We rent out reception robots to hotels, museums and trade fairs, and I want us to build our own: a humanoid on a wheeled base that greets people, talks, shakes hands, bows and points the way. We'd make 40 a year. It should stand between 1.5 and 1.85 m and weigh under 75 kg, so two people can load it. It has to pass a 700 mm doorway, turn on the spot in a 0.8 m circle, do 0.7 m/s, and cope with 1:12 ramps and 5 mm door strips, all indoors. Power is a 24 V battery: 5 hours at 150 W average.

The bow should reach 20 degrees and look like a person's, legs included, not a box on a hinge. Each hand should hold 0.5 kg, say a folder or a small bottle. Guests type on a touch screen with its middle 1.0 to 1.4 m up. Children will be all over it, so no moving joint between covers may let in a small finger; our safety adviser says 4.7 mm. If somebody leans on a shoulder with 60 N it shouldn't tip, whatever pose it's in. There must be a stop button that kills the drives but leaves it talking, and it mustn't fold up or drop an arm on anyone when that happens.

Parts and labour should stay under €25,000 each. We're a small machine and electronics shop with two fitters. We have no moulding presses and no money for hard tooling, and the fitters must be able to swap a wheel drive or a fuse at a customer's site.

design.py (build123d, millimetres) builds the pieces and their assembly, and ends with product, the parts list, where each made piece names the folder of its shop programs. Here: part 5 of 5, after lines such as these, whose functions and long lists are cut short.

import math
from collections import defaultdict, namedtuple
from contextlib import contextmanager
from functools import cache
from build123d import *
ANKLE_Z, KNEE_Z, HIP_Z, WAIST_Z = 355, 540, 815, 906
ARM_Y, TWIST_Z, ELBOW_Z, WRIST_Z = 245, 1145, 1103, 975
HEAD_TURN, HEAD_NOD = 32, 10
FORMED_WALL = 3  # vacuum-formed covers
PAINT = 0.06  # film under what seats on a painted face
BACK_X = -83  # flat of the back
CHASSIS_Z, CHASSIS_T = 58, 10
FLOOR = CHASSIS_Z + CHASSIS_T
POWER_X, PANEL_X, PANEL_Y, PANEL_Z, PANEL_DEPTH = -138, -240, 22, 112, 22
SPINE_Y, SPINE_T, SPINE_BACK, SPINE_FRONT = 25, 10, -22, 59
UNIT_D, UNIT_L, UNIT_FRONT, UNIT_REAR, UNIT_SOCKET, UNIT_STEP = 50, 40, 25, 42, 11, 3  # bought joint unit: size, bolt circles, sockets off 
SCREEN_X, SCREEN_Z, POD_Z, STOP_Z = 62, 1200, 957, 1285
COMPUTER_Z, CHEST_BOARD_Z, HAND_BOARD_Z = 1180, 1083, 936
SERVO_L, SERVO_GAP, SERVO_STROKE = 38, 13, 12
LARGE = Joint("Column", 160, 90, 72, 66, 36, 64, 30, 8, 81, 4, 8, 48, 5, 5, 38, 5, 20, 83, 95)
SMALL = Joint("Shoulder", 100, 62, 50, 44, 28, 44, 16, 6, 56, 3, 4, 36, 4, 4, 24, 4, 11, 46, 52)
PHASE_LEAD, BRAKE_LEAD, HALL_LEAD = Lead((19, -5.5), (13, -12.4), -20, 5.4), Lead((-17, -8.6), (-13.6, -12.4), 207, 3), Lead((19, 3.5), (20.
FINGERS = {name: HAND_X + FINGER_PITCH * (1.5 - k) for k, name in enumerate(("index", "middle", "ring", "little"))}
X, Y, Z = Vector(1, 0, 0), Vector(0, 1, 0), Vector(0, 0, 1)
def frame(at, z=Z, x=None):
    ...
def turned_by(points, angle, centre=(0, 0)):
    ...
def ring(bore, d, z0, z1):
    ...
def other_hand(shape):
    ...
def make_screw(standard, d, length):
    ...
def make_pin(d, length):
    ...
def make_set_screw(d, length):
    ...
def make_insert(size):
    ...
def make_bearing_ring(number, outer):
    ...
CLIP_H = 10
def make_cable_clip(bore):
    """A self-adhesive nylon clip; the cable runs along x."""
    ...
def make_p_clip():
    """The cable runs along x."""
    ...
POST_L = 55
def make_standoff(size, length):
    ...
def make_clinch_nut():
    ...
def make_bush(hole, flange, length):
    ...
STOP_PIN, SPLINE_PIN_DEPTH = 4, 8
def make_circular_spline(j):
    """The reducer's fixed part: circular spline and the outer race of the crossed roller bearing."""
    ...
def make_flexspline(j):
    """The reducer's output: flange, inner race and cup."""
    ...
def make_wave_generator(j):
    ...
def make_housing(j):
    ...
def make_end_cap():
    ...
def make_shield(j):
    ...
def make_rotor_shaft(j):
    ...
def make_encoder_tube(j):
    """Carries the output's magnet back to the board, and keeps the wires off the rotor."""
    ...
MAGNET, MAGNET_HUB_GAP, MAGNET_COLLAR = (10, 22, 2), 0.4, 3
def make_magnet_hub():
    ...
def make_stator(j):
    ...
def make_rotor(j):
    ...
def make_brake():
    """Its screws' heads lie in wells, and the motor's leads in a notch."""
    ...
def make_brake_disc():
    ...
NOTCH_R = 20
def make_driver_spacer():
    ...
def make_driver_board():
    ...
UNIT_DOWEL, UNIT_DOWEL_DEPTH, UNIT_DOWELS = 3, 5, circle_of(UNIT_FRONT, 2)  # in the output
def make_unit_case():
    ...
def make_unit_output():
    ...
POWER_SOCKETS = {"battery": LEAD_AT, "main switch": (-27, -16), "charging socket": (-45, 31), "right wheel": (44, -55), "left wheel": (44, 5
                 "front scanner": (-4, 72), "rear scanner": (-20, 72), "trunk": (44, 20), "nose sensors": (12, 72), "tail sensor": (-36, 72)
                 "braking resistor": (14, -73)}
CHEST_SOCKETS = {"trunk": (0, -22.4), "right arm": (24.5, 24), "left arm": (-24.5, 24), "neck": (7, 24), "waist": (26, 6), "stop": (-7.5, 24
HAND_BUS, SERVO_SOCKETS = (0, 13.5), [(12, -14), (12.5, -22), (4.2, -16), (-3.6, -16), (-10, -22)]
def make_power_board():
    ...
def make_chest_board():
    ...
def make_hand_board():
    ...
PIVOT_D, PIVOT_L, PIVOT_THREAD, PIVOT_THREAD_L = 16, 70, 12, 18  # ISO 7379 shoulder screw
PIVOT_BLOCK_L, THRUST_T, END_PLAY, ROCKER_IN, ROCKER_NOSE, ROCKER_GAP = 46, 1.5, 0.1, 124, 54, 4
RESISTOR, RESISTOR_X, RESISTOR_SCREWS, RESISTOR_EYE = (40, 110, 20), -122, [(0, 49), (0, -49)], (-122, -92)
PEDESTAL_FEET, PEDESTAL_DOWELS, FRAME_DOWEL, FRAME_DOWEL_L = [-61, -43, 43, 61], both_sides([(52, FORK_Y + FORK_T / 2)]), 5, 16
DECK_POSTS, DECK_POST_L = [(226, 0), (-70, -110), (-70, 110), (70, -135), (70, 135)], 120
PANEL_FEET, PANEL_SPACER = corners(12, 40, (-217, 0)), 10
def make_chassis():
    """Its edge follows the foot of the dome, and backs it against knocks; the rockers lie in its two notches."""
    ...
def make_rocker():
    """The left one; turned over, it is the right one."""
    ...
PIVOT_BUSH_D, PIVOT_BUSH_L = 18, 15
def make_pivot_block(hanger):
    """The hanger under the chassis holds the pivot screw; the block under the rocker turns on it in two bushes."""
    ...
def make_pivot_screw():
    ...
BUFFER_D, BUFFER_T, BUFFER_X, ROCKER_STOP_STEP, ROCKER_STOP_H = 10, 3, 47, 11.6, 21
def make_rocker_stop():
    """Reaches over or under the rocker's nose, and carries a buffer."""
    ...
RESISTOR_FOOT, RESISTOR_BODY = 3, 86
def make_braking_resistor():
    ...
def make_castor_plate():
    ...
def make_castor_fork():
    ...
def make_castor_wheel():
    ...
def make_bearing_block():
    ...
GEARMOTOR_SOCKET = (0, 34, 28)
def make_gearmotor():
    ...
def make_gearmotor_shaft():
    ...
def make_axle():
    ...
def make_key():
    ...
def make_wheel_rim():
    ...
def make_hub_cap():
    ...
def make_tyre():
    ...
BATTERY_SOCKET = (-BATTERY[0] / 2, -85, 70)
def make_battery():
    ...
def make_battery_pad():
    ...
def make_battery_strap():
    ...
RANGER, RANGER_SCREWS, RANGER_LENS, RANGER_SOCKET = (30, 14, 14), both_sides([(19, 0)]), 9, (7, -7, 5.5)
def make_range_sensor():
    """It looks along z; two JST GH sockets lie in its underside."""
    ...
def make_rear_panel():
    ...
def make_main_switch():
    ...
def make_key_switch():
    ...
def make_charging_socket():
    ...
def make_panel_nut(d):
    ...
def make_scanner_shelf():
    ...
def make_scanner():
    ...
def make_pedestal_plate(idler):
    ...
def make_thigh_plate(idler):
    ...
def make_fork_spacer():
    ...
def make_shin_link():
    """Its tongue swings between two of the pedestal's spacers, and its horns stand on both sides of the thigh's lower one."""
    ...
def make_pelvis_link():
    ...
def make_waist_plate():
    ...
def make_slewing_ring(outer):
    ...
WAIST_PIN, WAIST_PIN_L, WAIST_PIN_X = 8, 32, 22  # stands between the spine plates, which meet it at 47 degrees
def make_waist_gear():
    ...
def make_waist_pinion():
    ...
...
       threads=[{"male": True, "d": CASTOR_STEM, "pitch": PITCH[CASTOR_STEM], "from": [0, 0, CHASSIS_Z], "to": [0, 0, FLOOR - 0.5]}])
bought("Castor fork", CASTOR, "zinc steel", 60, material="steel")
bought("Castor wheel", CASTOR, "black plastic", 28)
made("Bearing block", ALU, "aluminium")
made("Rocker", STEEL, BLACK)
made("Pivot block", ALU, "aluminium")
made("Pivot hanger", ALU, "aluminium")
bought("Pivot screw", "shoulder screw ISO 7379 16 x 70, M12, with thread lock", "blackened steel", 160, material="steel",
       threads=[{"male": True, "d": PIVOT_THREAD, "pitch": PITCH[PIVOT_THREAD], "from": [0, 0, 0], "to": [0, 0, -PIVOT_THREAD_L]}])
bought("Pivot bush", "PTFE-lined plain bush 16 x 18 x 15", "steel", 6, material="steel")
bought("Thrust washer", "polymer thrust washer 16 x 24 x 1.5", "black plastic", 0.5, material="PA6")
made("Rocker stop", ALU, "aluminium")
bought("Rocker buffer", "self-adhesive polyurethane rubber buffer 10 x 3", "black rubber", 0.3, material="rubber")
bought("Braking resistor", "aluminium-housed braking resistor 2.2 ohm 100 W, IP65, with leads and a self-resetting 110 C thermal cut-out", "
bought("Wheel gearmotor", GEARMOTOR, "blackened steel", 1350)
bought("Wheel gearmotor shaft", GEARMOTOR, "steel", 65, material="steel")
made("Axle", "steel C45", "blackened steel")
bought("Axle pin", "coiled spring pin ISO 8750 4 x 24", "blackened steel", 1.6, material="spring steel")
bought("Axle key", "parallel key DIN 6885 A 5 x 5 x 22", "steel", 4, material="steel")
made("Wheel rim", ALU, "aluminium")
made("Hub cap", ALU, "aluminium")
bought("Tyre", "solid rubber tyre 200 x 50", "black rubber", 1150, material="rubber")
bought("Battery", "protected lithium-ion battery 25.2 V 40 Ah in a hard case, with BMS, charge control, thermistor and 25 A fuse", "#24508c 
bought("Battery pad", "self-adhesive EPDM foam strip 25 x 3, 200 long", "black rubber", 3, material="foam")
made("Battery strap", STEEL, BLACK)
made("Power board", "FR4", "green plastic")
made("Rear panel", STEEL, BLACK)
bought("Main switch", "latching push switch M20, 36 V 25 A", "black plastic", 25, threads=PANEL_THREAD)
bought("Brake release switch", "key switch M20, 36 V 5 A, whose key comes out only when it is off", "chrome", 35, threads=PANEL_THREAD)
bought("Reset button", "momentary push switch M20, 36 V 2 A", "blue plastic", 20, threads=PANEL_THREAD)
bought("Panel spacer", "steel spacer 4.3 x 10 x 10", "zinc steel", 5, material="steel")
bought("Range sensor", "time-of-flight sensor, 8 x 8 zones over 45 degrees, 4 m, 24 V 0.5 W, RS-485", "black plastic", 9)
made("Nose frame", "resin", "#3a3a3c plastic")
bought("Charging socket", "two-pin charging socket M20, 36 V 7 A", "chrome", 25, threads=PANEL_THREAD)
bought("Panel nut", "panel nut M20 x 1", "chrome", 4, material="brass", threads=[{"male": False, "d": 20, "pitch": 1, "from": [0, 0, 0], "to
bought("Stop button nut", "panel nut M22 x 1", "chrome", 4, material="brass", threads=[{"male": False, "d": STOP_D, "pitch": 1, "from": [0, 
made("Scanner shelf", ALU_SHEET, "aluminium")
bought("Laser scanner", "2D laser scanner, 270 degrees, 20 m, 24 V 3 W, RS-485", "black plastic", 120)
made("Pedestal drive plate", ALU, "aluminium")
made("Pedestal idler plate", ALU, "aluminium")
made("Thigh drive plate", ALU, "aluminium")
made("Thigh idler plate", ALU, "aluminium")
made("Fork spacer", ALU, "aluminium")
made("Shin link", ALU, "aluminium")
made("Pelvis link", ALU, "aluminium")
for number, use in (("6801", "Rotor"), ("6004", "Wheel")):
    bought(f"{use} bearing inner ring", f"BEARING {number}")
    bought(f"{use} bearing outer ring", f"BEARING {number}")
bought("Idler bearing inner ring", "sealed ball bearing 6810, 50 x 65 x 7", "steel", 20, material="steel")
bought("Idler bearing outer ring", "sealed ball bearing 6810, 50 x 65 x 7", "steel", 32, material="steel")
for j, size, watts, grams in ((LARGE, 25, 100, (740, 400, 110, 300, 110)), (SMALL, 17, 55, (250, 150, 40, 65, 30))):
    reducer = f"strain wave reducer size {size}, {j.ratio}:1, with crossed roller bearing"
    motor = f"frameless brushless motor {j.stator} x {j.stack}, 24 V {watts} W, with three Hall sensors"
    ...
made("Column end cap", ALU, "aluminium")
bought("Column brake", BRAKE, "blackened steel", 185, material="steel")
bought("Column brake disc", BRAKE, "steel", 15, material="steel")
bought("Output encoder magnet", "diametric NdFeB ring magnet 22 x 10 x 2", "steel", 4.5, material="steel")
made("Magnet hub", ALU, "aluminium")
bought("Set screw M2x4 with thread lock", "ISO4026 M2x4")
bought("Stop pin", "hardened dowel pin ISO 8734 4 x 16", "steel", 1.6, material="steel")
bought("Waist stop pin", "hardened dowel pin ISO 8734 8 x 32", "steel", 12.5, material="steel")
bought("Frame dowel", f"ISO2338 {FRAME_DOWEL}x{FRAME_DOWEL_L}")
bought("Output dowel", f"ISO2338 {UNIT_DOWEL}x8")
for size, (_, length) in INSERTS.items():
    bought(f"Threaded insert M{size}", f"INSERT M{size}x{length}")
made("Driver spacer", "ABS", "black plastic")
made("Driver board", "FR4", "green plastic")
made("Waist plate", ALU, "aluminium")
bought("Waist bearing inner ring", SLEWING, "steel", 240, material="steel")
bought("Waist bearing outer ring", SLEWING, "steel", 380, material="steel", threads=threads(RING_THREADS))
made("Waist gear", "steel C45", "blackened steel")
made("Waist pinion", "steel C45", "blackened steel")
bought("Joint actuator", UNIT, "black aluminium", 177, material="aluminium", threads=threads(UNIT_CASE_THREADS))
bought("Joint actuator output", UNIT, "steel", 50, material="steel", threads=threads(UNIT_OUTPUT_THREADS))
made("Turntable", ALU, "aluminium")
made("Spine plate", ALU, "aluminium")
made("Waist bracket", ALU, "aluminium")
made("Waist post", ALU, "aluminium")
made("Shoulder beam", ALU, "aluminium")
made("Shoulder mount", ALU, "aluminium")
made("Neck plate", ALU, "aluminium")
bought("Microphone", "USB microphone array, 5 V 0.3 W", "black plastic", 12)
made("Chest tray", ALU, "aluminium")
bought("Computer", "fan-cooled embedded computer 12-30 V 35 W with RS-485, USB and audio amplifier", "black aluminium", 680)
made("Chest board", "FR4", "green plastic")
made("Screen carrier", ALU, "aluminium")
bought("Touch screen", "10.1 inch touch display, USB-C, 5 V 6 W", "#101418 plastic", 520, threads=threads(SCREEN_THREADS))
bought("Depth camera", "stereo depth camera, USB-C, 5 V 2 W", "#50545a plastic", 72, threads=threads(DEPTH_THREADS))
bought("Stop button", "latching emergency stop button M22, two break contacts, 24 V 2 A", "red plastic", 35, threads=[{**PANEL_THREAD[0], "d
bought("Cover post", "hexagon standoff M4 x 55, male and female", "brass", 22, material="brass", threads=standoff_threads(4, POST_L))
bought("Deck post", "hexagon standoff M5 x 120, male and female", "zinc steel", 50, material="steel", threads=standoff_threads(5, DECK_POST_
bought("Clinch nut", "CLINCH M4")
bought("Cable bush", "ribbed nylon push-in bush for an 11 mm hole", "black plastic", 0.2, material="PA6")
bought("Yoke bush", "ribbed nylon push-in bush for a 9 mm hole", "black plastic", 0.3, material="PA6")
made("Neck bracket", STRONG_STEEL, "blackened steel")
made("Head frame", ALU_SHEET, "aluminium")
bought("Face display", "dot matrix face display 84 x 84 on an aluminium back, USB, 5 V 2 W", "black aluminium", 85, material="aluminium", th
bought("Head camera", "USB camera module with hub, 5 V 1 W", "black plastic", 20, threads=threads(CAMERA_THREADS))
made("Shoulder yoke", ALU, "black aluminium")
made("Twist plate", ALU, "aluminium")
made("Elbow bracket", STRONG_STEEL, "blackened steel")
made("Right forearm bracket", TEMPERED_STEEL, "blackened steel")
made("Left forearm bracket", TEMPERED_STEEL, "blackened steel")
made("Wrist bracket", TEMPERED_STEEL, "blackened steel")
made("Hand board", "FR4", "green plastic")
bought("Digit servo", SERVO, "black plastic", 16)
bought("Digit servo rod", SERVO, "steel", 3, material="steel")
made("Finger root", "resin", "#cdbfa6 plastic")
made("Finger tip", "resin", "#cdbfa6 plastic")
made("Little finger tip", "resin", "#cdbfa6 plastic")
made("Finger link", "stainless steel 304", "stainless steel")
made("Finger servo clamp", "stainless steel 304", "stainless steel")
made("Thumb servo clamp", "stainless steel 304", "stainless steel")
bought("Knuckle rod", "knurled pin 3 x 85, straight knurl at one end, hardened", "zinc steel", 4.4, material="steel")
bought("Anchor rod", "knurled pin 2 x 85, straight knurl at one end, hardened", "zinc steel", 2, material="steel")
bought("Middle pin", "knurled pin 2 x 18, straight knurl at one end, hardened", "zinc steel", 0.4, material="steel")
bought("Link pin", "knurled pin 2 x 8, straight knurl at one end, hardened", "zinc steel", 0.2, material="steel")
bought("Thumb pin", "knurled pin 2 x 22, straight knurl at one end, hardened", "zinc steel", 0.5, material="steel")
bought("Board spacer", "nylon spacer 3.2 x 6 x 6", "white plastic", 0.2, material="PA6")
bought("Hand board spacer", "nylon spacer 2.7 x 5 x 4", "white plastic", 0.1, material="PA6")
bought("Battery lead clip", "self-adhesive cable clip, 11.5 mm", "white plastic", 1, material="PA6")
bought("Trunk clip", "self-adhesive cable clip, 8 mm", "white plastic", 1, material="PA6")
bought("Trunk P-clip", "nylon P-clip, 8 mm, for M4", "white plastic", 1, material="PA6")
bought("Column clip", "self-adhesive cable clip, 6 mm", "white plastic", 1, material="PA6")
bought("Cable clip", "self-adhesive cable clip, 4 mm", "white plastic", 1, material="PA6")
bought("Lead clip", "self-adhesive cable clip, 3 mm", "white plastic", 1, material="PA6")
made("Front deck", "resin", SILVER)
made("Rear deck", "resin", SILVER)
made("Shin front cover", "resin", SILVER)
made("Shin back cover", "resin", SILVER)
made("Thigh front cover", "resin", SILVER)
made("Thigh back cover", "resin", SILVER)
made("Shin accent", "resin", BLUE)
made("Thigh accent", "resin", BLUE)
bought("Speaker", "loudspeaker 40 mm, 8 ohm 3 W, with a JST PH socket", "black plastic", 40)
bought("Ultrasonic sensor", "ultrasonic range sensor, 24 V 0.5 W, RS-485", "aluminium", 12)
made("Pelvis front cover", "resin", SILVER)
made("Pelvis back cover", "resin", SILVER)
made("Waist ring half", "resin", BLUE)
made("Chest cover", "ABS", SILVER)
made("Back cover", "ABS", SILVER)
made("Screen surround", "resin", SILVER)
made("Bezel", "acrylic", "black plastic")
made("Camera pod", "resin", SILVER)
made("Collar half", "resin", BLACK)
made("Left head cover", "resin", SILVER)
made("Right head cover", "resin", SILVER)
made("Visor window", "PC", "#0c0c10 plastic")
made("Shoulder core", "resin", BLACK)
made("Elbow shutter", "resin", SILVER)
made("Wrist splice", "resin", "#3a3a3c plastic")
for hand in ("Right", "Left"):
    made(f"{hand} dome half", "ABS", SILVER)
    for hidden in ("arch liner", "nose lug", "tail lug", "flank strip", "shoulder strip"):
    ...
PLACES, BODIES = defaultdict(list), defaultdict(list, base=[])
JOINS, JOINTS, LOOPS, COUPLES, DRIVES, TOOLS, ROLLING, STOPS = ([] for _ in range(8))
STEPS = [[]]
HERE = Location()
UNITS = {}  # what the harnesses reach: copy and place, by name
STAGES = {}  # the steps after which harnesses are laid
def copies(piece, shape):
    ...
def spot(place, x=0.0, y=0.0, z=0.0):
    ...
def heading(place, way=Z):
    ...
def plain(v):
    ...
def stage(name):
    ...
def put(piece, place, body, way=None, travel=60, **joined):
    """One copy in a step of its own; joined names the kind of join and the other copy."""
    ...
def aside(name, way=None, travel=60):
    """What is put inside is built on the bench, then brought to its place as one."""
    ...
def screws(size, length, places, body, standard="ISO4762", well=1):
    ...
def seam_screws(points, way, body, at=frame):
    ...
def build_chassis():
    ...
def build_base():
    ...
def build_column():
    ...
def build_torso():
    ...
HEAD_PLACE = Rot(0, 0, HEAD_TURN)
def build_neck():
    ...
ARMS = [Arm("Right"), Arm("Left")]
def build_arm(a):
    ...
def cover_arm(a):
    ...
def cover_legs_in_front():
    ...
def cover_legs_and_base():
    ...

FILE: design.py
def cover_torso_and_head():
    body = "torso"
    with aside("chest", X, 120):
        chest = put("Chest cover", HERE, body)
        surround = put("Screen surround", HERE, body, -X, 40, glue=chest)
        put("Bezel", frame((BEZEL_X, 0, 0), X, Y), body, -X, 40, glue=surround)
        put("Camera pod", HERE, body, X, 30, glue=chest)
        put("Collar half", Rot(0, 0, 180), body, Z, 20, glue=chest)
        for a in ARMS:
            for name in LAPS:
                with aside(a.body(f"{name} strip"), -X, 40):
                    strip = put(f"{a.hand} {name} strip", HERE, body, glue=chest)
                    for p, n in lap_spots(name):
                        put("Threaded insert M3", frame(a.way(p - n * (BOSS_DEPTH + 0.1)), a.way(n)), body, a.way(n), 8, glue=strip)
    screws(2.9, 9.5, [frame((SPINE_FRONT, y, z), -X) for y, z in SURROUND_SCREWS], body, "TAPPING")
    with aside("back", -X, 100):
        put("Collar half", HERE, body, Z, 20, glue=put("Back cover", HERE, body))
        place = frame((BACK_X - PAINT, 0, STOP_Z), -X, Y)
        UNITS["stop"] = (put("Stop button", place, body, -X, 40), place)
        put("Stop button nut", place * Pos(0, 0, -PAINT - FORMED_WALL - 3), body, X, 30)
    screws(4, 10, [frame((BACK_X - PAINT, y, z), -X) for y, z in COVER_POSTS], body, "ISO7380")
    screws(3, 8, [frame(a.way(p + n * 2 * PAINT), a.way(n)) for a in ARMS for name in LAPS for p, n in lap_spots(name)], body, "ISO7380")
    left = heading(HEAD_PLACE, Y)
    cover = put("Left head cover", HEAD_PLACE, "head", left, 90)
    screws(2.9, 9.5, [HEAD_PLACE * frame((x, TILT_Y, z), -Y) for x, z in HEAD_POSTS], "head", "TAPPING")
    put("Right head cover", HEAD_PLACE, "head", -left, 90)
    seam_screws(HEAD_SEAM, -Y, "head", lambda p, way: HEAD_PLACE * frame(p, way))
    put("Visor window", HEAD_PLACE, "head", heading(HEAD_PLACE, X), 30, glue=cover)


# The controller holds the ranges by the encoders, and keeps apart the links that two joints together could bring to meet
# Column, waist, neck, shoulders, arm twist, elbow and wrist have hard stops just beyond, which spare wires and covers and give the encoders their zero
# The controller also keeps the torso's lean (ankle - knee + hip) between 10 degrees back and 30 forward and the centre of mass no more than 20 behind the axle,
# drives the wheels only while the column stands upright, and refuses any pose that 60 N at a shoulder would tip, then or while the arms sink after a stop
# The elbow's covers would meet at 111 degrees, at 106 with the arm twisted by 10, at 98 by 30 and at 94 by 55 or more: its hard stop at 67 keeps them 25 mm apart,
# and over the last 25 degrees the controller limits the closing torque to 2 N m above the arm's weight, which is 37 N in the crook
def build():
    build_chassis()
    build_column()
    build_base()
    stage("base")
    build_torso()
    for a in ARMS:
        build_arm(a)
    stage("arms")
    build_neck()
    stage("torso")
    for a in ARMS:
        cover_arm(a)
    cover_legs_in_front()
    stage("legs")
    cover_legs_and_base()
    cover_torso_and_head()


# ================================================================ wiring
# Rails, all from the battery (25.2 V, 40 Ah, 25 A fuse, AWG10 lead) through the power board; every fuse sits in a holder:
#   logic, 24 V, 5 A fuse, through the main switch: computer and stop loop (3 A), scanners and range sensors (1 A), the power board's controller;
#     the computer gives 5 V to screen, cameras, face display and microphone over USB
#   drives, 24 V, 22 A: through the 30 A stop relays K1 and K2 in series, each fed by one contact of the stop button. They close only after the reset button,
#     a test for welded contacts and a precharge. When they drop, all brakes close and K2 lays 2.2 ohm across the rail: the arms' motors brake on it,
#     and a raised arm sinks at 26 degrees a second at most. A chopper holds the rail under 31 V on the same resistor: 100 W under the chassis, with a thermal cut-out
#     and a 7.5 A fuse; harness Braking resistor. Pushed at 0.84 m/s the wheels feed it 6.2 A and 83 W; a shorted chopper draws 11.5 A or more, and opens the fuse
#   brake release, 24 V, 2 A fuse: a key switch frees the wheels for pushing. It works through relay K4, which the stop button, the main switch and the controller each drop;
#     the controller sees the key. It disables the wheels' drivers, and so does a plugged charger (3 A, not part of the robot)
#   fingers, 5 V, 2 A: from the converter on each hand board
# Currents are those at rated torque and full speed of all axes on a branch; wheels and column never run together
# Wheel motors with their brakes and encoders: their own drivers; harnesses Right wheel and Left wheel; 4 A, 7.5 A fuses
# Ankle, knee and hip motors, Hall sensors, brakes and encoders: their driver boards, 8 A peak; harness Column, with a feed for each on doubled pins (6 A),
#   then Sonar; 3.2 A each, 5 A fuses
# Shoulder motors, Hall sensors and encoders: their driver boards; arm twist, elbow and wrist: their own drivers; finger servos: the hand board;
#   one chain of harnesses down each arm from the chest board, on doubled pins (6 A) as far as the hand, behind a 5 A time-lag fuse: 4 A beyond the shoulder on a low pack.
#   All its drives at their ratings would take 5.8 A; the controller holds their sum to 4.9
# Waist, neck pan and neck tilt: their own drivers; harnesses of those names from the chest board, 3 A fuses. The chest board: harness Trunk, 13 A, 15 A fuse
# Stop button: harnesses Stop and Trunk. Speakers: from the computer, in Trunk. The only fan is the computer's
# Scanners, range sensors and the power board's controller: a second RS-485 pair in Trunk; the power board biases both pairs. The range sensors see feet and bags,
#   and with their lowest zones the floor from 0.4 m ahead, and so a step
HARNESSES = []
# Free lengths, from each end or hold to the next
CUT = {
    **{f"{joint} {lead}": [length] for joint in ("Ankle", "Knee", "Hip") for lead, length in (("motor", 65), ("halls", 60), ("brake", 45))},
    **{f"{hand} shoulder {joint} {lead}": [length] for hand in ("Right", "Left") for joint in ("pitch", "roll") for lead, length in (("motor", 44), ("halls", 40))},
    "Braking resistor": [145], "Battery": [85, 235], "Main switch": [75], "Charger": [60], "Brake release": [135], "Reset": [125], "Right wheel": [175], "Left wheel": [175],
    "Front scanner": [290, 170], "Rear scanner": [220], "Nose sensors": [180, 205, 170], "Middle nose sensor": [90], "Right nose sensor": [90], "Tail sensor": [225],
    "Column": [245, 235, 255, 160, 135, 130], "Trunk": [235, 240, 270, 225, 130, 80, 315, 75, 205], "Waist": [115, 85],
    "Sonar": [140, 150], "Computer power": [135], "Computer bus": [210], "Screen": [190],
    "Depth camera": [66, 235], "Microphone": [70, 200], "Stop": [265], "Neck pan": [115, 195], "Neck tilt": [225], "Head camera": [120, 360, 60], "Face display": [80],
    "Right shoulder pitch": [125, 155], "Right shoulder roll": [205], "Right arm twist": [160], "Right elbow": [180], "Right wrist twist": [135, 75], "Right hand": [130],
    "Right little finger": [100], "Right ring finger": [105], "Right middle finger": [110], "Right thumb": [130], "Right index finger": [105],
    "Left shoulder pitch": [125, 155], "Left shoulder roll": [205], "Left arm twist": [160], "Left elbow": [180], "Left wrist twist": [135, 75], "Left hand": [130],
    "Left little finger": [100], "Left ring finger": [105], "Left middle finger": [105], "Left thumb": [130], "Left index finger": [105],
}
KEYED = {"keyed": "numbered sleeve"}  # on a board, only sockets with the same order of pins share a housing
SINGLE_PINS = (1, 3, 5, 6)  # of a drive's six, for a lead with one wire to each pole
PHASE_PINS = (4, 6, 1, 2, 3, 5)  # two to each phase
DATA = [("RS485_A", "AWG28 silicone yellow", 0.05), ("RS485_B", "AWG28 silicone green", 0.05)]
SCAN = [("SCAN_A", "AWG28 silicone white", 0.05), ("SCAN_B", "AWG28 silicone blue", 0.05)]
Cable = namedtuple("Cable", "kind d cores", defaults=((),))
BUS_PAIR = Cable("2x0.08 PTFE twisted pair, fine-stranded robot cable", 1.6, [("RS485_A", "yellow", 0.05), ("RS485_B", "green", 0.05)])
USB_C = Cable("USB cable", 3.5)
USB = Cable("4x0.08 screened USB 2.0 robot cable with a 90 ohm twisted pair", 2.8, [("USB_5V", "red", 0.6), ("USB_DM", "white", 0.02), ("USB_DP", "green", 0.02), ("GND", "black", 0.6)])  # the screen is crimped in with GND


def supply(net, gauge, amps):
    return [(net, f"AWG{gauge} silicone red", amps), ("GND", f"AWG{gauge} silicone black", amps)]


def doubled(net, gauge, amps):
    """A supply with two wires and two pins to each pole."""
    return [core for core in supply(net, gauge, amps / 2) for _ in range(2)]


def socket(unit, by, at=(0, 0, 0), out=-Z, row=X, **more):
    name, place = UNITS[unit]
    return {"on": name, "by": by, "at": plain(spot(place, *at)), "out": plain(heading(place, out)), "row": plain(heading(place, row)), **KEYED, **more}


def header(unit, ref, **more):
    return {"board": UNITS[unit][0], "ref": ref, **KEYED, **more}


def power_header(name):
    return header("power", f"J{list(POWER_SOCKETS).index(name) + 1}")


def chest_header(name, **more):
    return header("chest", f"J{list(CHEST_SOCKETS).index(name) + 1}", **more)


def unit_socket(unit, side, **more):
    """The bus comes in on side -1 and goes on from side 1; the two are in parallel."""
    return socket(unit, "JST PHD 2x4", (side * UNIT_SOCKET, 0, -UNIT_L), row=Y, **more)


def computer_port(name, by):
    x, y, *_ = COMPUTER_PORTS[name]
    return socket("computer", by, (x, y, PORT_Z), X * math.copysign(1, x), Y)


def clipped(name):
    copy_name, place = UNITS[name]
    return {"by": copy_name, "at": plain(spot(place, z=CLIP_H)), "along": plain(heading(place, X))}


def taped(unit, at):
    return {"by": "tape", "on": UNITS[unit][0], "at": plain(at), "along": [0, 0, 1]}


def tied(unit, at):
    return {"tie": UNITS[unit][0], "at": plain(at), "along": [0, 0, 1]}


def harness(name, after, ends, holds, ways, cover=None, **contents):
    lengths, runs = iter(CUT.get(name, [])), []
    for way in ways:
        via = []
        for stop in way[:-1]:
            via += [stop, next(lengths, 0)] if isinstance(stop, str) else [plain(stop)]
        runs.append({"via": via + way[-1:], **({"cover": cover} if cover else {})})
    HARNESSES.append({"name": name, "after": STAGES.get(after, after), "ends": ends, "holds": holds, "runs": runs, **contents})

def lead(name, after, start, end, way, cores, cover="twisted", pins=range(1, 7), end_pins=range(1, 7), cable=None):
    """A harness from one end's pins to the other's in their order; its way is points and holds. A cable's cores take the pins after the single wires'."""
    holds = {f"hold{k}": stop for k, stop in enumerate(way) if isinstance(stop, dict)}
    way = ["a", *(f"hold{k}" if isinstance(stop, dict) else stop for k, stop in enumerate(way)), "b"]
    contents, ways = {}, zip(pins, end_pins)
    if cores:
        contents = {"cover": cover, "wires": [[net, f"a.{a}", f"b.{b}", wire, amps] for (net, wire, amps), (a, b) in zip(cores, ways)]}
    if cable:
        inside = [[net, str(a), str(b), colour, amps] for (net, colour, amps), (a, b) in zip(cable.cores, ways)]
        contents["cables"] = [{"kind": cable.kind, "d": cable.d, "from": "a", "to": "b", **({"cores": inside} if inside else {"amps": 1.2})}]
    harness(name.capitalize(), after, {"a": start, "b": end}, holds, [way], **contents)


def bus_lead(name, after, start, end, way, cores, **more):
    """A drive's supply, and beside it the RS-485 pair."""
    lead(name, after, start, end, way, cores, None, cable=BUS_PAIR, **more)


def wire_joints():
    """Motor, Hall sensors and brake each have a plug on top of the driver, which lifts off once they are pulled."""
    for name in [unit.removesuffix(" stator") for unit in UNITS if unit.endswith(" stator")]:
        board, place = UNITS[name]

        def over(way, high):
            notch = Vector(*turned_by([(NOTCH_R + 1.8, 0)], way.notch)[0])
            return [spot(place, *p) for p in (notch, notch + Z * (high - 5), (notch + Vector(*way.socket)) / 2 + Z * high)]

        gauge, amps = (24, 4.1) if f"{name} brake" in UNITS else (26, 1.8)
        phases = [(f"PHASE_{phase}", f"AWG{gauge} silicone {colour}", amps / 2) for phase, colour in zip("UVW", ("yellow", "green", "blue")) for _ in range(2)]
        lead(f"{name} motor", name, socket(f"{name} stator", "lead", PHASE_LEAD.exit, Z, Y, pitch=1.4), header(name, "J3"), over(PHASE_LEAD, 15), phases, None, end_pins=PHASE_PINS)
        halls = [(net, f"AWG30 PTFE {colour}", 0.01) for net, colour in (("+3V3", "red"), ("GND", "black"), ("HALL_U", "yellow"), ("HALL_V", "green"), ("HALL_W", "blue"))]
        lead(f"{name} halls", name, socket(f"{name} stator", "lead", HALL_LEAD.exit, Z, Y, pitch=0.75), header(name, "J5"), over(HALL_LEAD, 13), halls, None)
        if f"{name} brake" in UNITS:
            coil = [("+24V", "AWG28 silicone red", 0.25), ("BRAKE", "AWG28 silicone white", 0.25)]
            lead(f"{name} brake", name, socket(f"{name} brake", "lead", BRAKE_LEAD.exit, Z, Y, pitch=1.1), header(name, "J4"), over(BRAKE_LEAD, 14), coil, None)


def sensor_socket(unit, side):
    """The two sockets of a range sensor are in parallel."""
    return socket(unit, "JST GH 4", (side * RANGER_SOCKET[0], *RANGER_SOCKET[1:]), -Y)


def panel_lugs(unit):
    return socket(unit, "solder", (0, 0, -PANEL_DEPTH), pitch=6)


def wire_base():
    lead("battery", "base", socket("battery", "XT90", BATTERY_SOCKET, -X, Y), power_header("battery"), [(42, -78, 140), clipped("battery lead"), (-110, -66, 150), (-165, -66, 120)],
         supply("VBAT", 10, 25)[::-1], "sleeve")
    lead("main switch", "base", power_header("main switch"), panel_lugs("main switch"), [(-174, -18, 110), (-198, -22, 113)],
         [("VSWITCH", "AWG18 silicone red", 2.6), ("VMAIN", "AWG18 silicone orange", 2.6)], None)
    lead("charger", "base", power_header("charging socket"), panel_lugs("charging socket"), [(-191, 26, 108)], supply("VCHARGE", 18, 3), None)
    lead("brake release", "base", power_header("brake release"), panel_lugs("brake release switch"), [(-164, -2, 125), (-185, 20, 161)],
         [("VRELEASE", "AWG24 silicone red", 0.5), ("KEY", "AWG24 silicone grey", 0.5)])
    eye = Vector(*RESISTOR_EYE)
    lead("braking resistor", "base", socket("braking resistor", "lead", (0, RESISTOR_BODY / 2, 13), Y, pitch=3), {**power_header("braking resistor"), "fitted_in_place": True},
         [eye + (0, 14, 44), eye + Z * CHASSIS_Z, eye + Z * FLOOR, eye + (0, -2, 102), eye + (0, 9, 114)], supply("BURN", 18, 6.2), None)
    lead("reset", "base", power_header("reset"), panel_lugs("reset button"), [(-178, 4, 110), (-194, -18, 158)], supply("RESET", 26, 0.01))
    signals = [(net, f"AWG22 silicone {colour}", amps) for net, colour, amps in (("RS485_A", "yellow", 0.05), ("RS485_B", "green", 0.05), ("WHEELS_ON", "white", 0.01), ("RELEASE", "grey", 0.25))]
    for hand, s in (("right", -1), ("left", 1)):
        wheel = f"{hand} wheel"
        lead(wheel, "base", power_header(wheel), socket(wheel, "JST VH 6", GEARMOTOR_SOCKET, Y), [(-90, s * 44, 118), (-62, s * 30, 152), (-20, s * 28, 168)],
             supply(f"V{hand.upper()}", 18, 4) + signals)
    bus = supply("VSCAN", 26, 0.15) + SCAN
    for name, way in (("front scanner", [(-138, 56, 120), (-112, 2, 150), (-5, 6, 158), clipped("scanner lead"), (84, 20, 192), (126, 3, 222)]), ("rear scanner", [(-155, 62, 135), (-135, 8, 220)])):
        lead(name, "scanners", power_header(name), socket(name, "JST XH 4"), way, bus)
    lead("nose sensors", "base", power_header("nose sensors"), sensor_socket("left nose sensor", 1),
         [(-118, 76, 120), (-60, 72, 148), clipped("nose lead at pedestal"), (55, 84, 142), (90, 134, 108), clipped("nose lead at battery"), (224, 126, 94), (262, 94, 98)], bus)
    for first, second, y in (("left", "middle", 38), ("middle", "right", -38)):
        lead(f"{second} nose sensor", "base", sensor_socket(f"{first} nose sensor", -1), sensor_socket(f"{second} nose sensor", 1), [(286, y, 98)], bus)
    lead("tail sensor", "base", power_header("tail sensor"), sensor_socket("tail sensor", 1), [(-182, 62, 150), (-222, 18, 192), (-243, 5, 186)], bus)


def wire_column():
    joints = ("ankle", "knee", "hip")
    ends = {"base": power_header("column"), **{name: header(name, "J1") for name in joints}}
    holds = {name: clipped(f"bus at {name}") for name in ("pedestal", "shin", "thigh")}
    ways = [["base", (-102, -22, 150), (-84, -58, 186), (-28, -70, 196), "pedestal", (1, -66, 300), (3, -71, ANKLE_Z), (4, -62, 400), "shin", (3, -60, 494), (3, -72, KNEE_Z), (2, -70, 590), "thigh",
             (-6, -68, 752), (-14, -85, 800), "hip"],
            ["shin", (-14, -56, 408), (-15, -82, 372), "ankle"], ["shin", (-14, -56, 487), (-15, -83, 524), "knee"]]
    wires = [[net, f"base.{2 * k + first}", f"{name}.{pin}", wire, amps] for k, name in enumerate(joints)
             for pin, (first, (net, wire, amps)) in enumerate(zip((1, 2, 8, 9), doubled(f"V{name.upper()}>+24V", 24, 3.2)), 1)]
    for (net, wire, amps), first, pin in zip(DATA, (7, 14), (5, 6)):
        chain = [f"base.{first}", *(f"{name}.{pin}" for name in joints)]
        wires += [[net, start, end, wire, amps] for start, end in zip(chain, chain[1:])]
    harness("Column", "legs", ends, holds, ways, "twisted", wires=wires)
    lead("sonar", "legs", header("hip", "J2"), socket("sonar", "JST XH 4", (0, 0, -SONAR_T)),
         [(14, -85, 800), (12, -68, 752), clipped("sonar lead"), (20, -64, 668), (42, -40, 682), (54, -6, 714)], supply("+24V", 22, 0.05) + DATA, pins=SINGLE_PINS)

    ends = {"base": power_header("trunk"), "chest": chest_header("trunk", fitted_in_place=True), "audio": computer_port("speakers", "JST PH 4"),
            **{hand: socket(f"{hand} speaker", "JST PH 2", SPEAKER_SOCKET) for hand in ("right", "left")}}
    holds = {name: clipped(f"trunk at {name}") for name in ("pedestal", "shin", "thigh", "pelvis", "spine")}
    ways = [["base", (-102, 24, 150), (-84, 58, 184), (-28, 70, 194), "pedestal", (0, 68, ANKLE_Z), "shin", (0, 68, KNEE_Z), "thigh", (2, 72, HIP_Z), (0, 64, 860), "pelvis",
             (0, 11, 880), (0, 3, 925), "spine", (-35, 2, 1018), "chest"],
            ["spine", (-32, 10, 1005), (-45, 45, 1025), (-35, 100, 1100), (-38, 104, 1170), (-43, 80, 1190), "audio"],
            ["thigh", (8, 72, 655), (10, 88, 628), (24, 90, 632), (34, 78, 651), "left"], ["thigh", (16, 64, 656), (34, 45, 655), (30, -30, 655), (26, -66, 655), "right"]]
    cores = [*doubled("+24V", 18, 13), *supply("VLOGIC", 22, 2), ("STOP1", "AWG28 silicone orange", 0.02), ("STOP2", "AWG28 silicone violet", 0.02), *DATA, *SCAN]
    wires = [[net, f"base.{pin}", f"chest.{pin}", wire, amps] for pin, (net, wire, amps) in zip((1, 2, 7, 8, 3, 9, 4, 10, 5, 11, 6, 12), cores)]
    wires += [[f"{hand.upper()}_SPEAKER{pin}", f"audio.{2 * k + pin}", f"{hand}.{pin}", f"AWG28 silicone {colour}", 0.5]
              for k, hand in enumerate(("right", "left")) for pin, colour in ((1, "grey"), (2, "brown"))]
    harness("Trunk", "legs", ends, holds, ways, "braid", wires=wires)


def wire_torso():
    lead("waist", "torso", chest_header("waist"), unit_socket("waist", -1), [(-60, -22, 1080), (-56, 8, 1046), clipped("waist lead"), (-22, 58, 1018)], supply("VWAIST", 24, 1) + DATA, end_pins=SINGLE_PINS)
    lead("computer power", "torso", chest_header("power"), computer_port("power", "JST VH 2"), [(-64, 38, 1092), (-50, 78, 1112), (-43, 82, 1146)], supply("VPC", 20, 1.8))
    lead("computer bus", "torso", chest_header("serial"), computer_port("serial", "JST XH 4"), [(-58, 35, 1060), (-50, 72, 1064), (-45, 95, 1130), (-43, 85, 1169)], DATA + SCAN)
    lead("screen", "torso", socket("screen", "USB-C", (0, SCREEN_PORT, 0)), computer_port("screen", "USB-C"), [(20, -12, 1175), (12, -55, 1176), (-3, -98, 1178), (-32, -105, 1180)], None, cable=USB_C)
    lead("depth camera", "torso", socket("depth", "USB-C"), computer_port("depth", "USB-C"), [(20, -2, 970), clipped("depth lead"), (15, -40, 1070), (-5, -92, 1120), (-33, -103, 1150)], None, cable=USB_C)
    lead("microphone", "torso", socket("microphone", "lead", (-8, 11, 6), -X, Y, pitch=1), computer_port("microphone", "JST GH 4"),
         [(24, 28, 1350), clipped("microphone lead"), (-46, 48, 1330), (-45, 82, 1260), (-43, 80, 1214)], None, cable=USB)
    lead("stop", "torso", chest_header("stop"), socket("stop", "JST XH 4", (0, 0, -STOP_DEPTH)), [(-62, 18, 1110), (-73, 44, 1132), (-73, 46, 1232), (-56, 40, 1262), (-40, 14, 1280)],
         [(net, f"AWG28 silicone {colour}", 0.02) for net, colour in (("VSTOP", "red"), ("STOP1", "orange"), ("VSTOP", "red"), ("STOP2", "violet"))])


def wire_head():
    def turned(*points):
        return [spot(HEAD_PLACE, *p) for p in points]

    lead("neck pan", "torso", chest_header("neck"), unit_socket("neck pan", -1),
         [(-64, -14, 1112), (-72, -40, 1132), taped("computer", (-68.7, -45, COMPUTER_Z)), (-68, -42, 1245), (-44, -22, 1285), (-15, -3, 1316)], supply("VNECK", 24, 2) + DATA, end_pins=SINGLE_PINS)
    bus_lead("neck tilt", "torso", unit_socket("neck pan", 1, fitted_in_place=True), unit_socket("neck tilt", -1),
             [(7, 2, 1325), (1, 2, 1345), (0, 2, 1385), *turned((-9, -4, 1430), (-17, -14, 1463), (-17, -29, 1476), (-12, -33, 1489))], supply("VNECK", 24, 1), pins=SINGLE_PINS, end_pins=SINGLE_PINS)
    lead("head camera", "torso", computer_port("head", "JST GH 4"), socket("head camera", "JST GH 4", (0, CAMERA_PORTS[0], 0)),
         [(-43, -80, 1214), (-46, -80, 1255), (-38, -62, 1268), clipped("neck lead"), (-10, -16, 1287), (0, -2, 1342), (0, -2, 1385),
          *turned((6, 2, 1425), (15, 6, 1461), (38, 10, 1482)), clipped("head lead"), *turned((48, 8, 1574))], None, cable=USB)
    lead("face display", "torso", socket("head camera", "JST GH 4", (0, CAMERA_PORTS[1], 0)), socket("face display", "JST GH 4"), turned((53, -3, 1565), (53, -3, 1530)), None, cable=USB)


def wire_arm(a):
    def way(*points):
        return [a.point(p) for p in points]

    def round_shoulder(*points):
        return [a.point(Vector(0, *ROLL_AXIS) + p) for p in points]

    pitch, roll, twist, elbow, wrist, board = (a.body(name) for name in ("shoulder pitch", "shoulder roll", "arm twist", "elbow", "wrist twist", "hand board"))
    feed, threaded = doubled("+24V", 24, 4), {"fitted_in_place": True}
    lead(pitch, "torso", chest_header(a.body("arm")), header(pitch, "J1"),
         [a.way((-58, -38, 1108)), a.way((-60, -65, 1130)), clipped(a.body("arm lead")), a.way((-56, -55, 1245)), a.way((-40, -36, 1278)), a.way((-18, -34, 1299))],
         doubled(f"V{a.side.upper()}>+24V", 24, 4.9) + DATA)
    bus_lead(roll, "arms", header(pitch, "J2", **threaded), header(roll, "J2"),
             round_shoulder((8, 146, 0), (0, 124, 0), (0, 56, 0), (-8, 40, 1), (-20, 32, 4), (-31, 26, 10), (-37, 16, 15), (-45, 11, 8)), doubled("+24V", 24, 4.9))
    bus_lead(twist, "arms", header(roll, "J1"), unit_socket(twist, -1), round_shoulder((-47, -14, -5), (-42, -16, -17), (-31, -25, -33), (-20, -46, -72)), feed)
    bus_lead(elbow, "arms", unit_socket(twist, 1, **threaded), unit_socket(elbow, -1),
             way((6, 0, 1203), (0, 0, 1185), (0, 0, 1143), (-9, 0, 1132), (-21, -6, 1130), (-24, -21, 1128), (-20, -34, 1120), (-12, -36, 1107)), feed)
    bus_lead(wrist, "arms", unit_socket(elbow, 1, **threaded), unit_socket(wrist, -1, **threaded),
             [*way((6, -38, ELBOW_Z), (0, -20, ELBOW_Z), (0, 22, ELBOW_Z), (0, 34, 1094)), tied(a.body("forearm bracket"), a.point((0, 25.9, 1066))), *way((0, 27, 1047), (-2, 16, 1041), (-10, 2, 1036))], feed)
    bus_lead(a.body("hand"), "arms", unit_socket(wrist, 1, **threaded), header(board, "J1"), way((6, -3, 1033), (0, 0, 1015), (0, 0, 974), (0, 8, 965), (0, 16, 956)), feed)
    sockets = sorted((spot(UNITS[board][1], *at).X, k) for k, at in enumerate(SERVO_SOCKETS))
    for (x, k), digit in zip(sockets, ("little finger", "ring finger", "middle finger", "thumb", "index finger")):
        name, z = a.body(digit), HAND_BOARD_Z + SERVO_SOCKETS[k][1]
        cores = [(f"SERVO{k + 1}", "AWG30 white", 0.01), ("+5V", "AWG30 red", 0.4), ("GND", "AWG30 black", 0.4)]
        if digit == "thumb":
            start, first = socket(name, "lead", (0, -6 * a.sign, -32), Y * -a.sign, pitch=1), (9, 8, 830)
        else:
            start, first = socket(name, "lead", (3, 0, -SERVO_L), row=Y, pitch=1), (max(-15, min(17, FINGERS[digit.split()[0]])), -7, 856)
        lead(name, a.body("palm") if digit == "thumb" else "arms", start, header(board, f"J{k + 2}"), way(first, (x, 2, 888), (x, 9, z - 8)), cores, None)


def wire_up():
    wire_joints()
    wire_base()
    wire_column()
    wire_torso()
    wire_head()
    for a in ARMS:
        wire_arm(a)

if __name__ == "__main__":
    build()
    wire_up()
    assembly = Compound(children=[
        *copies("Chassis", make_chassis()),  # Chassis
        *copies("Castor plate", make_castor_plate()),  # Castor plate
        *copies("Castor fork", make_castor_fork()),  # Castor fork
        *copies("Castor wheel", make_castor_wheel()),  # Castor wheel
        *copies("Bearing block", make_bearing_block()),  # Bearing block
        *copies("Rocker", make_rocker()),  # Rocker
        *copies("Pivot block", make_pivot_block(False)),  # Pivot block
        *copies("Pivot hanger", make_pivot_block(True)),  # Pivot hanger
        *copies("Pivot screw", make_pivot_screw()),  # Pivot screw
        *copies("Pivot bush", ring(PIVOT_D + 0.04, PIVOT_BUSH_D, 0, PIVOT_BUSH_L)),  # Pivot bush
        *copies("Thrust washer", ring(PIVOT_D + 0.2, 24, 0, THRUST_T - 0.04)),  # Thrust washer
        *copies("Rocker stop", make_rocker_stop()),  # Rocker stop
        *copies("Rocker buffer", make_pin(BUFFER_D, BUFFER_T)),  # Rocker buffer
        *copies("Braking resistor", make_braking_resistor()),  # Braking resistor
        *copies("Wheel gearmotor", make_gearmotor()),  # Wheel gearmotor
        *copies("Wheel gearmotor shaft", make_gearmotor_shaft()),  # Wheel gearmotor shaft
        *copies("Axle", make_axle()),  # Axle
        *copies("Axle pin", make_pin(4.06, 24)),  # Axle pin
        *copies("Axle key", make_key()),  # Axle key
        *copies("Wheel rim", make_wheel_rim()),  # Wheel rim
        *copies("Hub cap", make_hub_cap()),  # Hub cap
        *copies("Tyre", make_tyre()),  # Tyre
        *copies("Battery", make_battery()),  # Battery
        *copies("Battery pad", make_battery_pad()),  # Battery pad
        *copies("Battery strap", make_battery_strap()),  # Battery strap
        *copies("Power board", make_power_board()),  # Power board
        *copies("Rear panel", make_rear_panel()),  # Rear panel
        *copies("Main switch", make_main_switch()),  # Main switch
        *copies("Brake release switch", make_key_switch()),  # Brake release switch
        *copies("Reset button", make_main_switch()),  # Reset button
        *copies("Panel spacer", ring(4.3, 10, 0, PANEL_SPACER)),  # Panel spacer
        *copies("Range sensor", make_range_sensor()),  # Range sensor
        *copies("Nose frame", make_nose_frame()),  # Nose frame
        *copies("Charging socket", make_charging_socket()),  # Charging socket
        *copies("Panel nut", make_panel_nut(20)),  # Panel nut
        *copies("Stop button nut", make_panel_nut(STOP_D)),  # Stop button nut
        *copies("Scanner shelf", make_scanner_shelf()),  # Scanner shelf
        *copies("Laser scanner", make_scanner()),  # Laser scanner
        *copies("Pedestal drive plate", make_pedestal_plate(False)),  # Pedestal drive plate
        *copies("Pedestal idler plate", make_pedestal_plate(True)),  # Pedestal idler plate
        *copies("Thigh drive plate", make_thigh_plate(False)),  # Thigh drive plate
        *copies("Thigh idler plate", make_thigh_plate(True)),  # Thigh idler plate
        *copies("Fork spacer", make_fork_spacer()),  # Fork spacer
        *copies("Shin link", make_shin_link()),  # Shin link
        *copies("Pelvis link", make_pelvis_link()),  # Pelvis link
        *copies("Rotor bearing inner ring", make_bearing_ring("6801", False)),  # Rotor bearing inner ring
        *copies("Rotor bearing outer ring", make_bearing_ring("6801", True)),  # Rotor bearing outer ring
        *copies("Wheel bearing inner ring", make_bearing_ring("6004", False)),  # Wheel bearing inner ring
        *copies("Wheel bearing outer ring", make_bearing_ring("6004", True)),  # Wheel bearing outer ring
        *copies("Idler bearing inner ring", make_bearing_ring("6810", False)),  # Idler bearing inner ring
        *copies("Idler bearing outer ring", make_bearing_ring("6810", True)),  # Idler bearing outer ring
        *copies("Column circular spline", make_circular_spline(LARGE)),  # Column circular spline
        *copies("Column flexspline", make_flexspline(LARGE)),  # Column flexspline
        *copies("Column wave generator", make_wave_generator(LARGE)),  # Column wave generator
        *copies("Column stator", make_stator(LARGE)),  # Column stator
        *copies("Column rotor", make_rotor(LARGE)),  # Column rotor
        *copies("Column motor housing", make_housing(LARGE)),  # Column motor housing
        *copies("Column end cap", make_end_cap()),  # Column end cap
        *copies("Column bearing shield", make_shield(LARGE)),  # Column bearing shield
        *copies("Column rotor shaft", make_rotor_shaft(LARGE)),  # Column rotor shaft
        *copies("Column encoder tube", make_encoder_tube(LARGE)),  # Column encoder tube
        *copies("Shoulder circular spline", make_circular_spline(SMALL)),  # Shoulder circular spline
        *copies("Shoulder flexspline", make_flexspline(SMALL)),  # Shoulder flexspline
        *copies("Shoulder wave generator", make_wave_generator(SMALL)),  # Shoulder wave generator
        *copies("Shoulder stator", make_stator(SMALL)),  # Shoulder stator
        *copies("Shoulder rotor", make_rotor(SMALL)),  # Shoulder rotor
        *copies("Shoulder motor housing", make_housing(SMALL)),  # Shoulder motor housing
        *copies("Shoulder bearing shield", make_shield(SMALL)),  # Shoulder bearing shield
        *copies("Shoulder rotor shaft", make_rotor_shaft(SMALL)),  # Shoulder rotor shaft
        *copies("Shoulder encoder tube", make_encoder_tube(SMALL)),  # Shoulder encoder tube
        *copies("Column brake", make_brake()),  # Column brake
        *copies("Column brake disc", make_brake_disc()),  # Column brake disc
        *copies("Output encoder magnet", ring(MAGNET[0], MAGNET[1], 0, MAGNET[2])),  # Output encoder magnet
        *copies("Magnet hub", make_magnet_hub()),  # Magnet hub
        *copies("Set screw M2x4 with thread lock", make_set_screw(2, 4)),  # Set screw M2x4 with thread lock
        *copies("Stop pin", make_pin(STOP_PIN, 16)),  # Stop pin
        *copies("Waist stop pin", make_pin(WAIST_PIN, WAIST_PIN_L)),  # Waist stop pin
        *copies("Frame dowel", make_pin(FRAME_DOWEL, FRAME_DOWEL_L)),  # Frame dowel
        *copies("Output dowel", make_pin(UNIT_DOWEL, 8)),  # Output dowel
        *copies("Threaded insert M3", make_insert(3)),  # Threaded insert M3
        *copies("Threaded insert M4", make_insert(4)),  # Threaded insert M4
        *copies("Driver spacer", make_driver_spacer()),  # Driver spacer
        *copies("Driver board", make_driver_board()),  # Driver board
        *copies("Waist plate", make_waist_plate()),  # Waist plate
        *copies("Waist bearing inner ring", make_slewing_ring(False)),  # Waist bearing inner ring
        *copies("Waist bearing outer ring", make_slewing_ring(True)),  # Waist bearing outer ring
        *copies("Waist gear", make_waist_gear()),  # Waist gear
        *copies("Waist pinion", make_waist_pinion()),  # Waist pinion
        *copies("Joint actuator", make_unit_case()),  # Joint actuator
        *copies("Joint actuator output", make_unit_output()),  # Joint actuator output
        *copies("Turntable", make_turntable()),  # Turntable
        *copies("Spine plate", make_spine_plate()),  # Spine plate
        *copies("Waist bracket", make_waist_bracket()),  # Waist bracket
        *copies("Waist post", make_waist_post()),  # Waist post
        *copies("Shoulder beam", make_shoulder_beam()),  # Shoulder beam
        *copies("Shoulder mount", make_shoulder_mount()),  # Shoulder mount
        *copies("Neck plate", make_neck_plate()),  # Neck plate
        *copies("Microphone", make_microphone()),  # Microphone
        *copies("Chest tray", make_chest_tray()),  # Chest tray
        *copies("Computer", make_computer()),  # Computer
        *copies("Chest board", make_chest_board()),  # Chest board
        *copies("Screen carrier", make_screen_carrier()),  # Screen carrier
        *copies("Touch screen", make_screen()),  # Touch screen
        *copies("Depth camera", make_depth_camera()),  # Depth camera
        *copies("Stop button", make_stop_button()),  # Stop button
        *copies("Cover post", make_standoff(4, POST_L)),  # Cover post
        *copies("Deck post", make_standoff(5, DECK_POST_L)),  # Deck post
        *copies("Clinch nut", make_clinch_nut()),  # Clinch nut
        *copies("Cable bush", make_bush(11, 13.5, 2.8)),  # Cable bush
        *copies("Yoke bush", make_bush(9, 13, 6)),  # Yoke bush
        *copies("Neck bracket", make_neck_bracket()),  # Neck bracket
        *copies("Head frame", make_head_frame()),  # Head frame
        *copies("Face display", make_face_display()),  # Face display
        *copies("Head camera", make_head_camera()),  # Head camera
        *copies("Shoulder yoke", make_shoulder_yoke()),  # Shoulder yoke
        *copies("Twist plate", make_twist_plate()),  # Twist plate
        *copies("Elbow bracket", make_elbow_bracket()),  # Elbow bracket
        *copies("Right forearm bracket", make_forearm_bracket(1)),  # Right forearm bracket
        *copies("Left forearm bracket", make_forearm_bracket(-1)),  # Left forearm bracket
        *copies("Wrist bracket", make_wrist_bracket()),  # Wrist bracket
        *copies("Hand board", make_hand_board()),  # Hand board
        *copies("Digit servo", make_finger_servo()),  # Digit servo
        *copies("Digit servo rod", make_servo_rod()),  # Digit servo rod
        *copies("Finger root", make_finger_root()),  # Finger root
        *copies("Finger tip", make_finger_tip(47)),  # Finger tip
        *copies("Little finger tip", make_finger_tip(32)),  # Little finger tip
        *copies("Finger link", make_finger_link()),  # Finger link
        *copies("Finger servo clamp", make_servo_clamp(*FINGER_CLAMP)),  # Finger servo clamp
        *copies("Thumb servo clamp", make_servo_clamp(*THUMB_CLAMP)),  # Thumb servo clamp
        *copies("Knuckle rod", make_hand_rod(3)),  # Knuckle rod
        *copies("Anchor rod", make_hand_rod(2)),  # Anchor rod
        *copies("Middle pin", make_pin(2, 18)),  # Middle pin
        *copies("Link pin", make_pin(2, 8)),  # Link pin
        *copies("Thumb pin", make_pin(2, 22)),  # Thumb pin
        *copies("Board spacer", ring(3.2, 6, 0, 6)),  # Board spacer
        *copies("Hand board spacer", ring(2.7, 5, 0, 4)),  # Hand board spacer
        *copies("Trunk clip", make_cable_clip(8)),  # Trunk clip
        *copies("Trunk P-clip", make_p_clip()),  # Trunk P-clip
        *copies("Battery lead clip", make_cable_clip(11.5)),  # Battery lead clip
        *copies("Column clip", make_cable_clip(6)),  # Column clip
        *copies("Cable clip", make_cable_clip(4)),  # Cable clip
        *copies("Lead clip", make_cable_clip(3)),  # Lead clip
        *copies("Front deck", make_deck_half(1)),  # Front deck
        *copies("Rear deck", make_deck_half(-1)),  # Rear deck
        *copies("Shin front cover", make_shin_shell(1)),  # Shin front cover
        *copies("Shin back cover", make_shin_shell(-1)),  # Shin back cover
        *copies("Thigh front cover", make_thigh_shell(1)),  # Thigh front cover
        *copies("Thigh back cover", make_thigh_shell(-1)),  # Thigh back cover
        *copies("Shin accent", make_accent(SHIN_ACCENT)),  # Shin accent
        *copies("Thigh accent", make_accent(THIGH_ACCENT)),  # Thigh accent
        *copies("Speaker", make_speaker()),  # Speaker
        *copies("Ultrasonic sensor", make_sonar()),  # Ultrasonic sensor
        *copies("Pelvis front cover", make_pelvis_shell(1)),  # Pelvis front cover
        *copies("Pelvis back cover", make_pelvis_shell(-1)),  # Pelvis back cover
        *copies("Waist ring half", make_waist_ring_half()),  # Waist ring half
        *copies("Chest cover", make_torso_shell(1)),  # Chest cover
        *copies("Back cover", make_torso_shell(-1)),  # Back cover
        *copies("Screen surround", make_screen_surround()),  # Screen surround
        *copies("Bezel", make_bezel()),  # Bezel
        *copies("Camera pod", make_camera_pod()),  # Camera pod
        *copies("Collar half", make_collar_half()),  # Collar half
        *copies("Left head cover", make_head_shell(1)),  # Left head cover
        *copies("Right head cover", make_head_shell(-1)),  # Right head cover
        *copies("Visor window", make_visor()),  # Visor window
        *copies("Shoulder core", make_shoulder_core()),  # Shoulder core
        *copies("Elbow shutter", make_elbow_shutter()),  # Elbow shutter
        *copies("Wrist splice", make_wrist_splice()),  # Wrist splice
        *copies("Right dome half", make_dome_half()),  # Right dome half
        *copies("Right arch liner", make_arch_liner()),  # Right arch liner
        *copies("Right nose lug", make_dome_lug("nose")),  # Right nose lug
        *copies("Right tail lug", make_dome_lug("tail")),  # Right tail lug
        *copies("Right flank strip", make_lap_strip("flank")),  # Right flank strip
        *copies("Right shoulder strip", make_lap_strip("shoulder")),  # Right shoulder strip
        *copies("Right upper arm link", make_upper_arm_link()),  # Right upper arm link
        *copies("Right dome pocket", make_dome_pocket()),  # Right dome pocket
        *copies("Right upper arm front cover", make_upper_arm_shell(1)),  # Right upper arm front cover
        *copies("Right upper arm back cover", make_upper_arm_shell(-1)),  # Right upper arm back cover
        *copies("Right elbow front cover", make_elbow_shell(1)),  # Right elbow front cover
        *copies("Right elbow back cover", make_elbow_shell(-1)),  # Right elbow back cover
        *copies("Right forearm inner cover", make_forearm_shell(1)),  # Right forearm inner cover
        *copies("Right forearm outer cover", make_forearm_shell(-1)),  # Right forearm outer cover
        *copies("Right wrist inner cover", make_wrist_shell(1)),  # Right wrist inner cover
        *copies("Right wrist outer cover", make_wrist_shell(-1)),  # Right wrist outer cover
        *copies("Right hand back", make_hand_back()),  # Right hand back
        *copies("Right palm", make_palm()),  # Right palm
        *copies("Right thumb", make_thumb()),  # Right thumb
        *copies("Left dome half", other_hand(make_dome_half())),  # Left dome half
        *copies("Left arch liner", other_hand(make_arch_liner())),  # Left arch liner
        *copies("Left nose lug", other_hand(make_dome_lug("nose"))),  # Left nose lug
        *copies("Left tail lug", other_hand(make_dome_lug("tail"))),  # Left tail lug
        *copies("Left flank strip", other_hand(make_lap_strip("flank"))),  # Left flank strip
        *copies("Left shoulder strip", other_hand(make_lap_strip("shoulder"))),  # Left shoulder strip
        *copies("Left upper arm link", other_hand(make_upper_arm_link())),  # Left upper arm link
        *copies("Left dome pocket", other_hand(make_dome_pocket())),  # Left dome pocket
        *copies("Left upper arm front cover", other_hand(make_upper_arm_shell(1))),  # Left upper arm front cover
        *copies("Left upper arm back cover", other_hand(make_upper_arm_shell(-1))),  # Left upper arm back cover
        *copies("Left elbow front cover", other_hand(make_elbow_shell(1))),  # Left elbow front cover
        *copies("Left elbow back cover", other_hand(make_elbow_shell(-1))),  # Left elbow back cover
        *copies("Left forearm inner cover", other_hand(make_forearm_shell(1))),  # Left forearm inner cover
        *copies("Left forearm outer cover", other_hand(make_forearm_shell(-1))),  # Left forearm outer cover
        *copies("Left wrist inner cover", other_hand(make_wrist_shell(1))),  # Left wrist inner cover
        *copies("Left wrist outer cover", other_hand(make_wrist_shell(-1))),  # Left wrist outer cover
        *copies("Left hand back", other_hand(make_hand_back())),  # Left hand back
        *copies("Left palm", other_hand(make_palm())),  # Left palm
        *copies("Left thumb", other_hand(make_thumb())),  # Left thumb
        *copies("Cap screw M3x16 with thread lock", make_screw("ISO4762", 3, 16)),  # Cap screw M3x16 with thread lock
        *copies("Cap screw M2x12", make_screw("ISO4762", 2, 12)),  # Cap screw M2x12
        *copies("Cap screw M4x50 with thread lock", make_screw("ISO4762", 4, 50)),  # Cap screw M4x50 with thread lock
        *copies("Cap screw M5x20 with thread lock", make_screw("ISO4762", 5, 20)),  # Cap screw M5x20 with thread lock
        *copies("Cap screw M5x30 with thread lock", make_screw("ISO4762", 5, 30)),  # Cap screw M5x30 with thread lock
        *copies("Button screw M8x25 with thread lock", make_screw("ISO7380", 8, 25)),  # Button screw M8x25 with thread lock
        *copies("Cap screw M6x20 with thread lock", make_screw("ISO4762", 6, 20)),  # Cap screw M6x20 with thread lock
        *copies("Cap screw M4x12 with thread lock", make_screw("ISO4762", 4, 12)),  # Cap screw M4x12 with thread lock
        *copies("Cap screw M4x16 with thread lock", make_screw("ISO4762", 4, 16)),  # Cap screw M4x16 with thread lock
        *copies("Button screw M6x35 with thread lock", make_screw("ISO7380", 6, 35)),  # Button screw M6x35 with thread lock
        *copies("Cover screw 2.9x9.5", make_screw("TAPPING", 2.9, 9.5)),  # Cover screw 2.9x9.5
        *copies("Cap screw M5x8 with thread lock", make_screw("ISO4762", 5, 8)),  # Cap screw M5x8 with thread lock
        *copies("Cap screw M4x20 with thread lock", make_screw("ISO4762", 4, 20)),  # Cap screw M4x20 with thread lock
        *copies("Cap screw M3x12 with thread lock", make_screw("ISO4762", 3, 12)),  # Cap screw M3x12 with thread lock
        *copies("Cap screw M4x10 with thread lock", make_screw("ISO4762", 4, 10)),  # Cap screw M4x10 with thread lock
        *copies("Cap screw M4x45 with thread lock", make_screw("ISO4762", 4, 45)),  # Cap screw M4x45 with thread lock
        *copies("Cap screw M3x14 with thread lock", make_screw("ISO4762", 3, 14)),  # Cap screw M3x14 with thread lock
        *copies("Cap screw M3x8 with thread lock", make_screw("ISO4762", 3, 8)),  # Cap screw M3x8 with thread lock
        *copies("Countersunk screw M3x10 with thread lock", make_screw("ISO10642", 3, 10)),  # Countersunk screw M3x10 with thread lock
        *copies("Cap screw M4x8 with thread lock", make_screw("ISO4762", 4, 8)),  # Cap screw M4x8 with thread lock
        *copies("Cap screw M3x30 with thread lock", make_screw("ISO4762", 3, 30)),  # Cap screw M3x30 with thread lock
        *copies("Cap screw M4x14 with thread lock", make_screw("ISO4762", 4, 14)),  # Cap screw M4x14 with thread lock
        *copies("Cap screw M5x16 with thread lock", make_screw("ISO4762", 5, 16)),  # Cap screw M5x16 with thread lock
        *copies("Cap screw M3x10 with thread lock", make_screw("ISO4762", 3, 10)),  # Cap screw M3x10 with thread lock
        *copies("Cap screw M3x6 with thread lock", make_screw("ISO4762", 3, 6)),  # Cap screw M3x6 with thread lock
        *copies("Cap screw M2.5x8 with thread lock", make_screw("ISO4762", 2.5, 8)),  # Cap screw M2.5x8 with thread lock
        *copies("Cover screw 2.2x6.5", make_screw("TAPPING", 2.2, 6.5)),  # Cover screw 2.2x6.5
        *copies("Cover screw 2.9x13", make_screw("TAPPING", 2.9, 13)),  # Cover screw 2.9x13
        *copies("Cover screw 2.9x19", make_screw("TAPPING", 2.9, 19)),  # Cover screw 2.9x19
        *copies("Button screw M3x8", make_screw("ISO7380", 3, 8)),  # Button screw M3x8
        *copies("Button screw M4x16", make_screw("ISO7380", 4, 16)),  # Button screw M4x16
        *copies("Button screw M4x10", make_screw("ISO7380", 4, 10)),  # Button screw M4x10
    ])
    RIGHT_FINGERS = [f"right {name} finger" for name in FINGERS]

    product = {
        "name": "Humanoid reception robot on a wheeled base",
        "yearly": 40,
        "pieces": PIECES,
        "bodies": dict(BODIES),
        "joins": JOINS,
        "joints": JOINTS,
        "stops": STOPS,
        "loops": LOOPS,
        "couples": COUPLES,
        "drives": DRIVES,
        "tools": TOOLS,
        "rolls": {"along": [1, 0, 0], "wheels": ROLLING},
        "harnesses": HARNESSES,
        "order": STEPS[0],
        "show": [
            {"move": {"roll": 300, "neck pan": -HEAD_TURN, "neck tilt": -HEAD_NOD}, "seconds": 1.2},
            {"move": {"ankle": 8, "knee": 16, "hip": 22, "neck tilt": 8}, "seconds": 1.2},
            {"move": {"ankle": 0, "knee": 0, "hip": 0, "neck tilt": -HEAD_NOD, "right shoulder pitch": 30, "right elbow": 65, "right thumb": 50}, "seconds": 1.2},
            {"move": {**dict.fromkeys(RIGHT_FINGERS, 45), "right thumb": 5, "right elbow": 52}, "seconds": 0.7},
            {"move": {**dict.fromkeys(RIGHT_FINGERS, 0), "right shoulder pitch": 0, "right elbow": 20, "waist": 30, "neck pan": 10, "left shoulder pitch": 35, "left shoulder roll": 50,
                      "left arm twist": -55, "left elbow": 65, "left wrist twist": -70, "left thumb": 45}, "seconds": 1.4},
            {"move": {"roll": 0, "waist": 0, "neck pan": 0, "neck tilt": 0, "right elbow": 0, "right thumb": 0, "left shoulder pitch": 0, "left shoulder roll": 0, "left arm twist": 0,
                      "left elbow": 0, "left wrist twist": 0, "left thumb": 0}, "seconds": 1.3},
        ],
        "spec": {"grams": 65000, "size": [None, None, 1655], "volts": 24, "watts": 150, "run_hours": 5},
    }
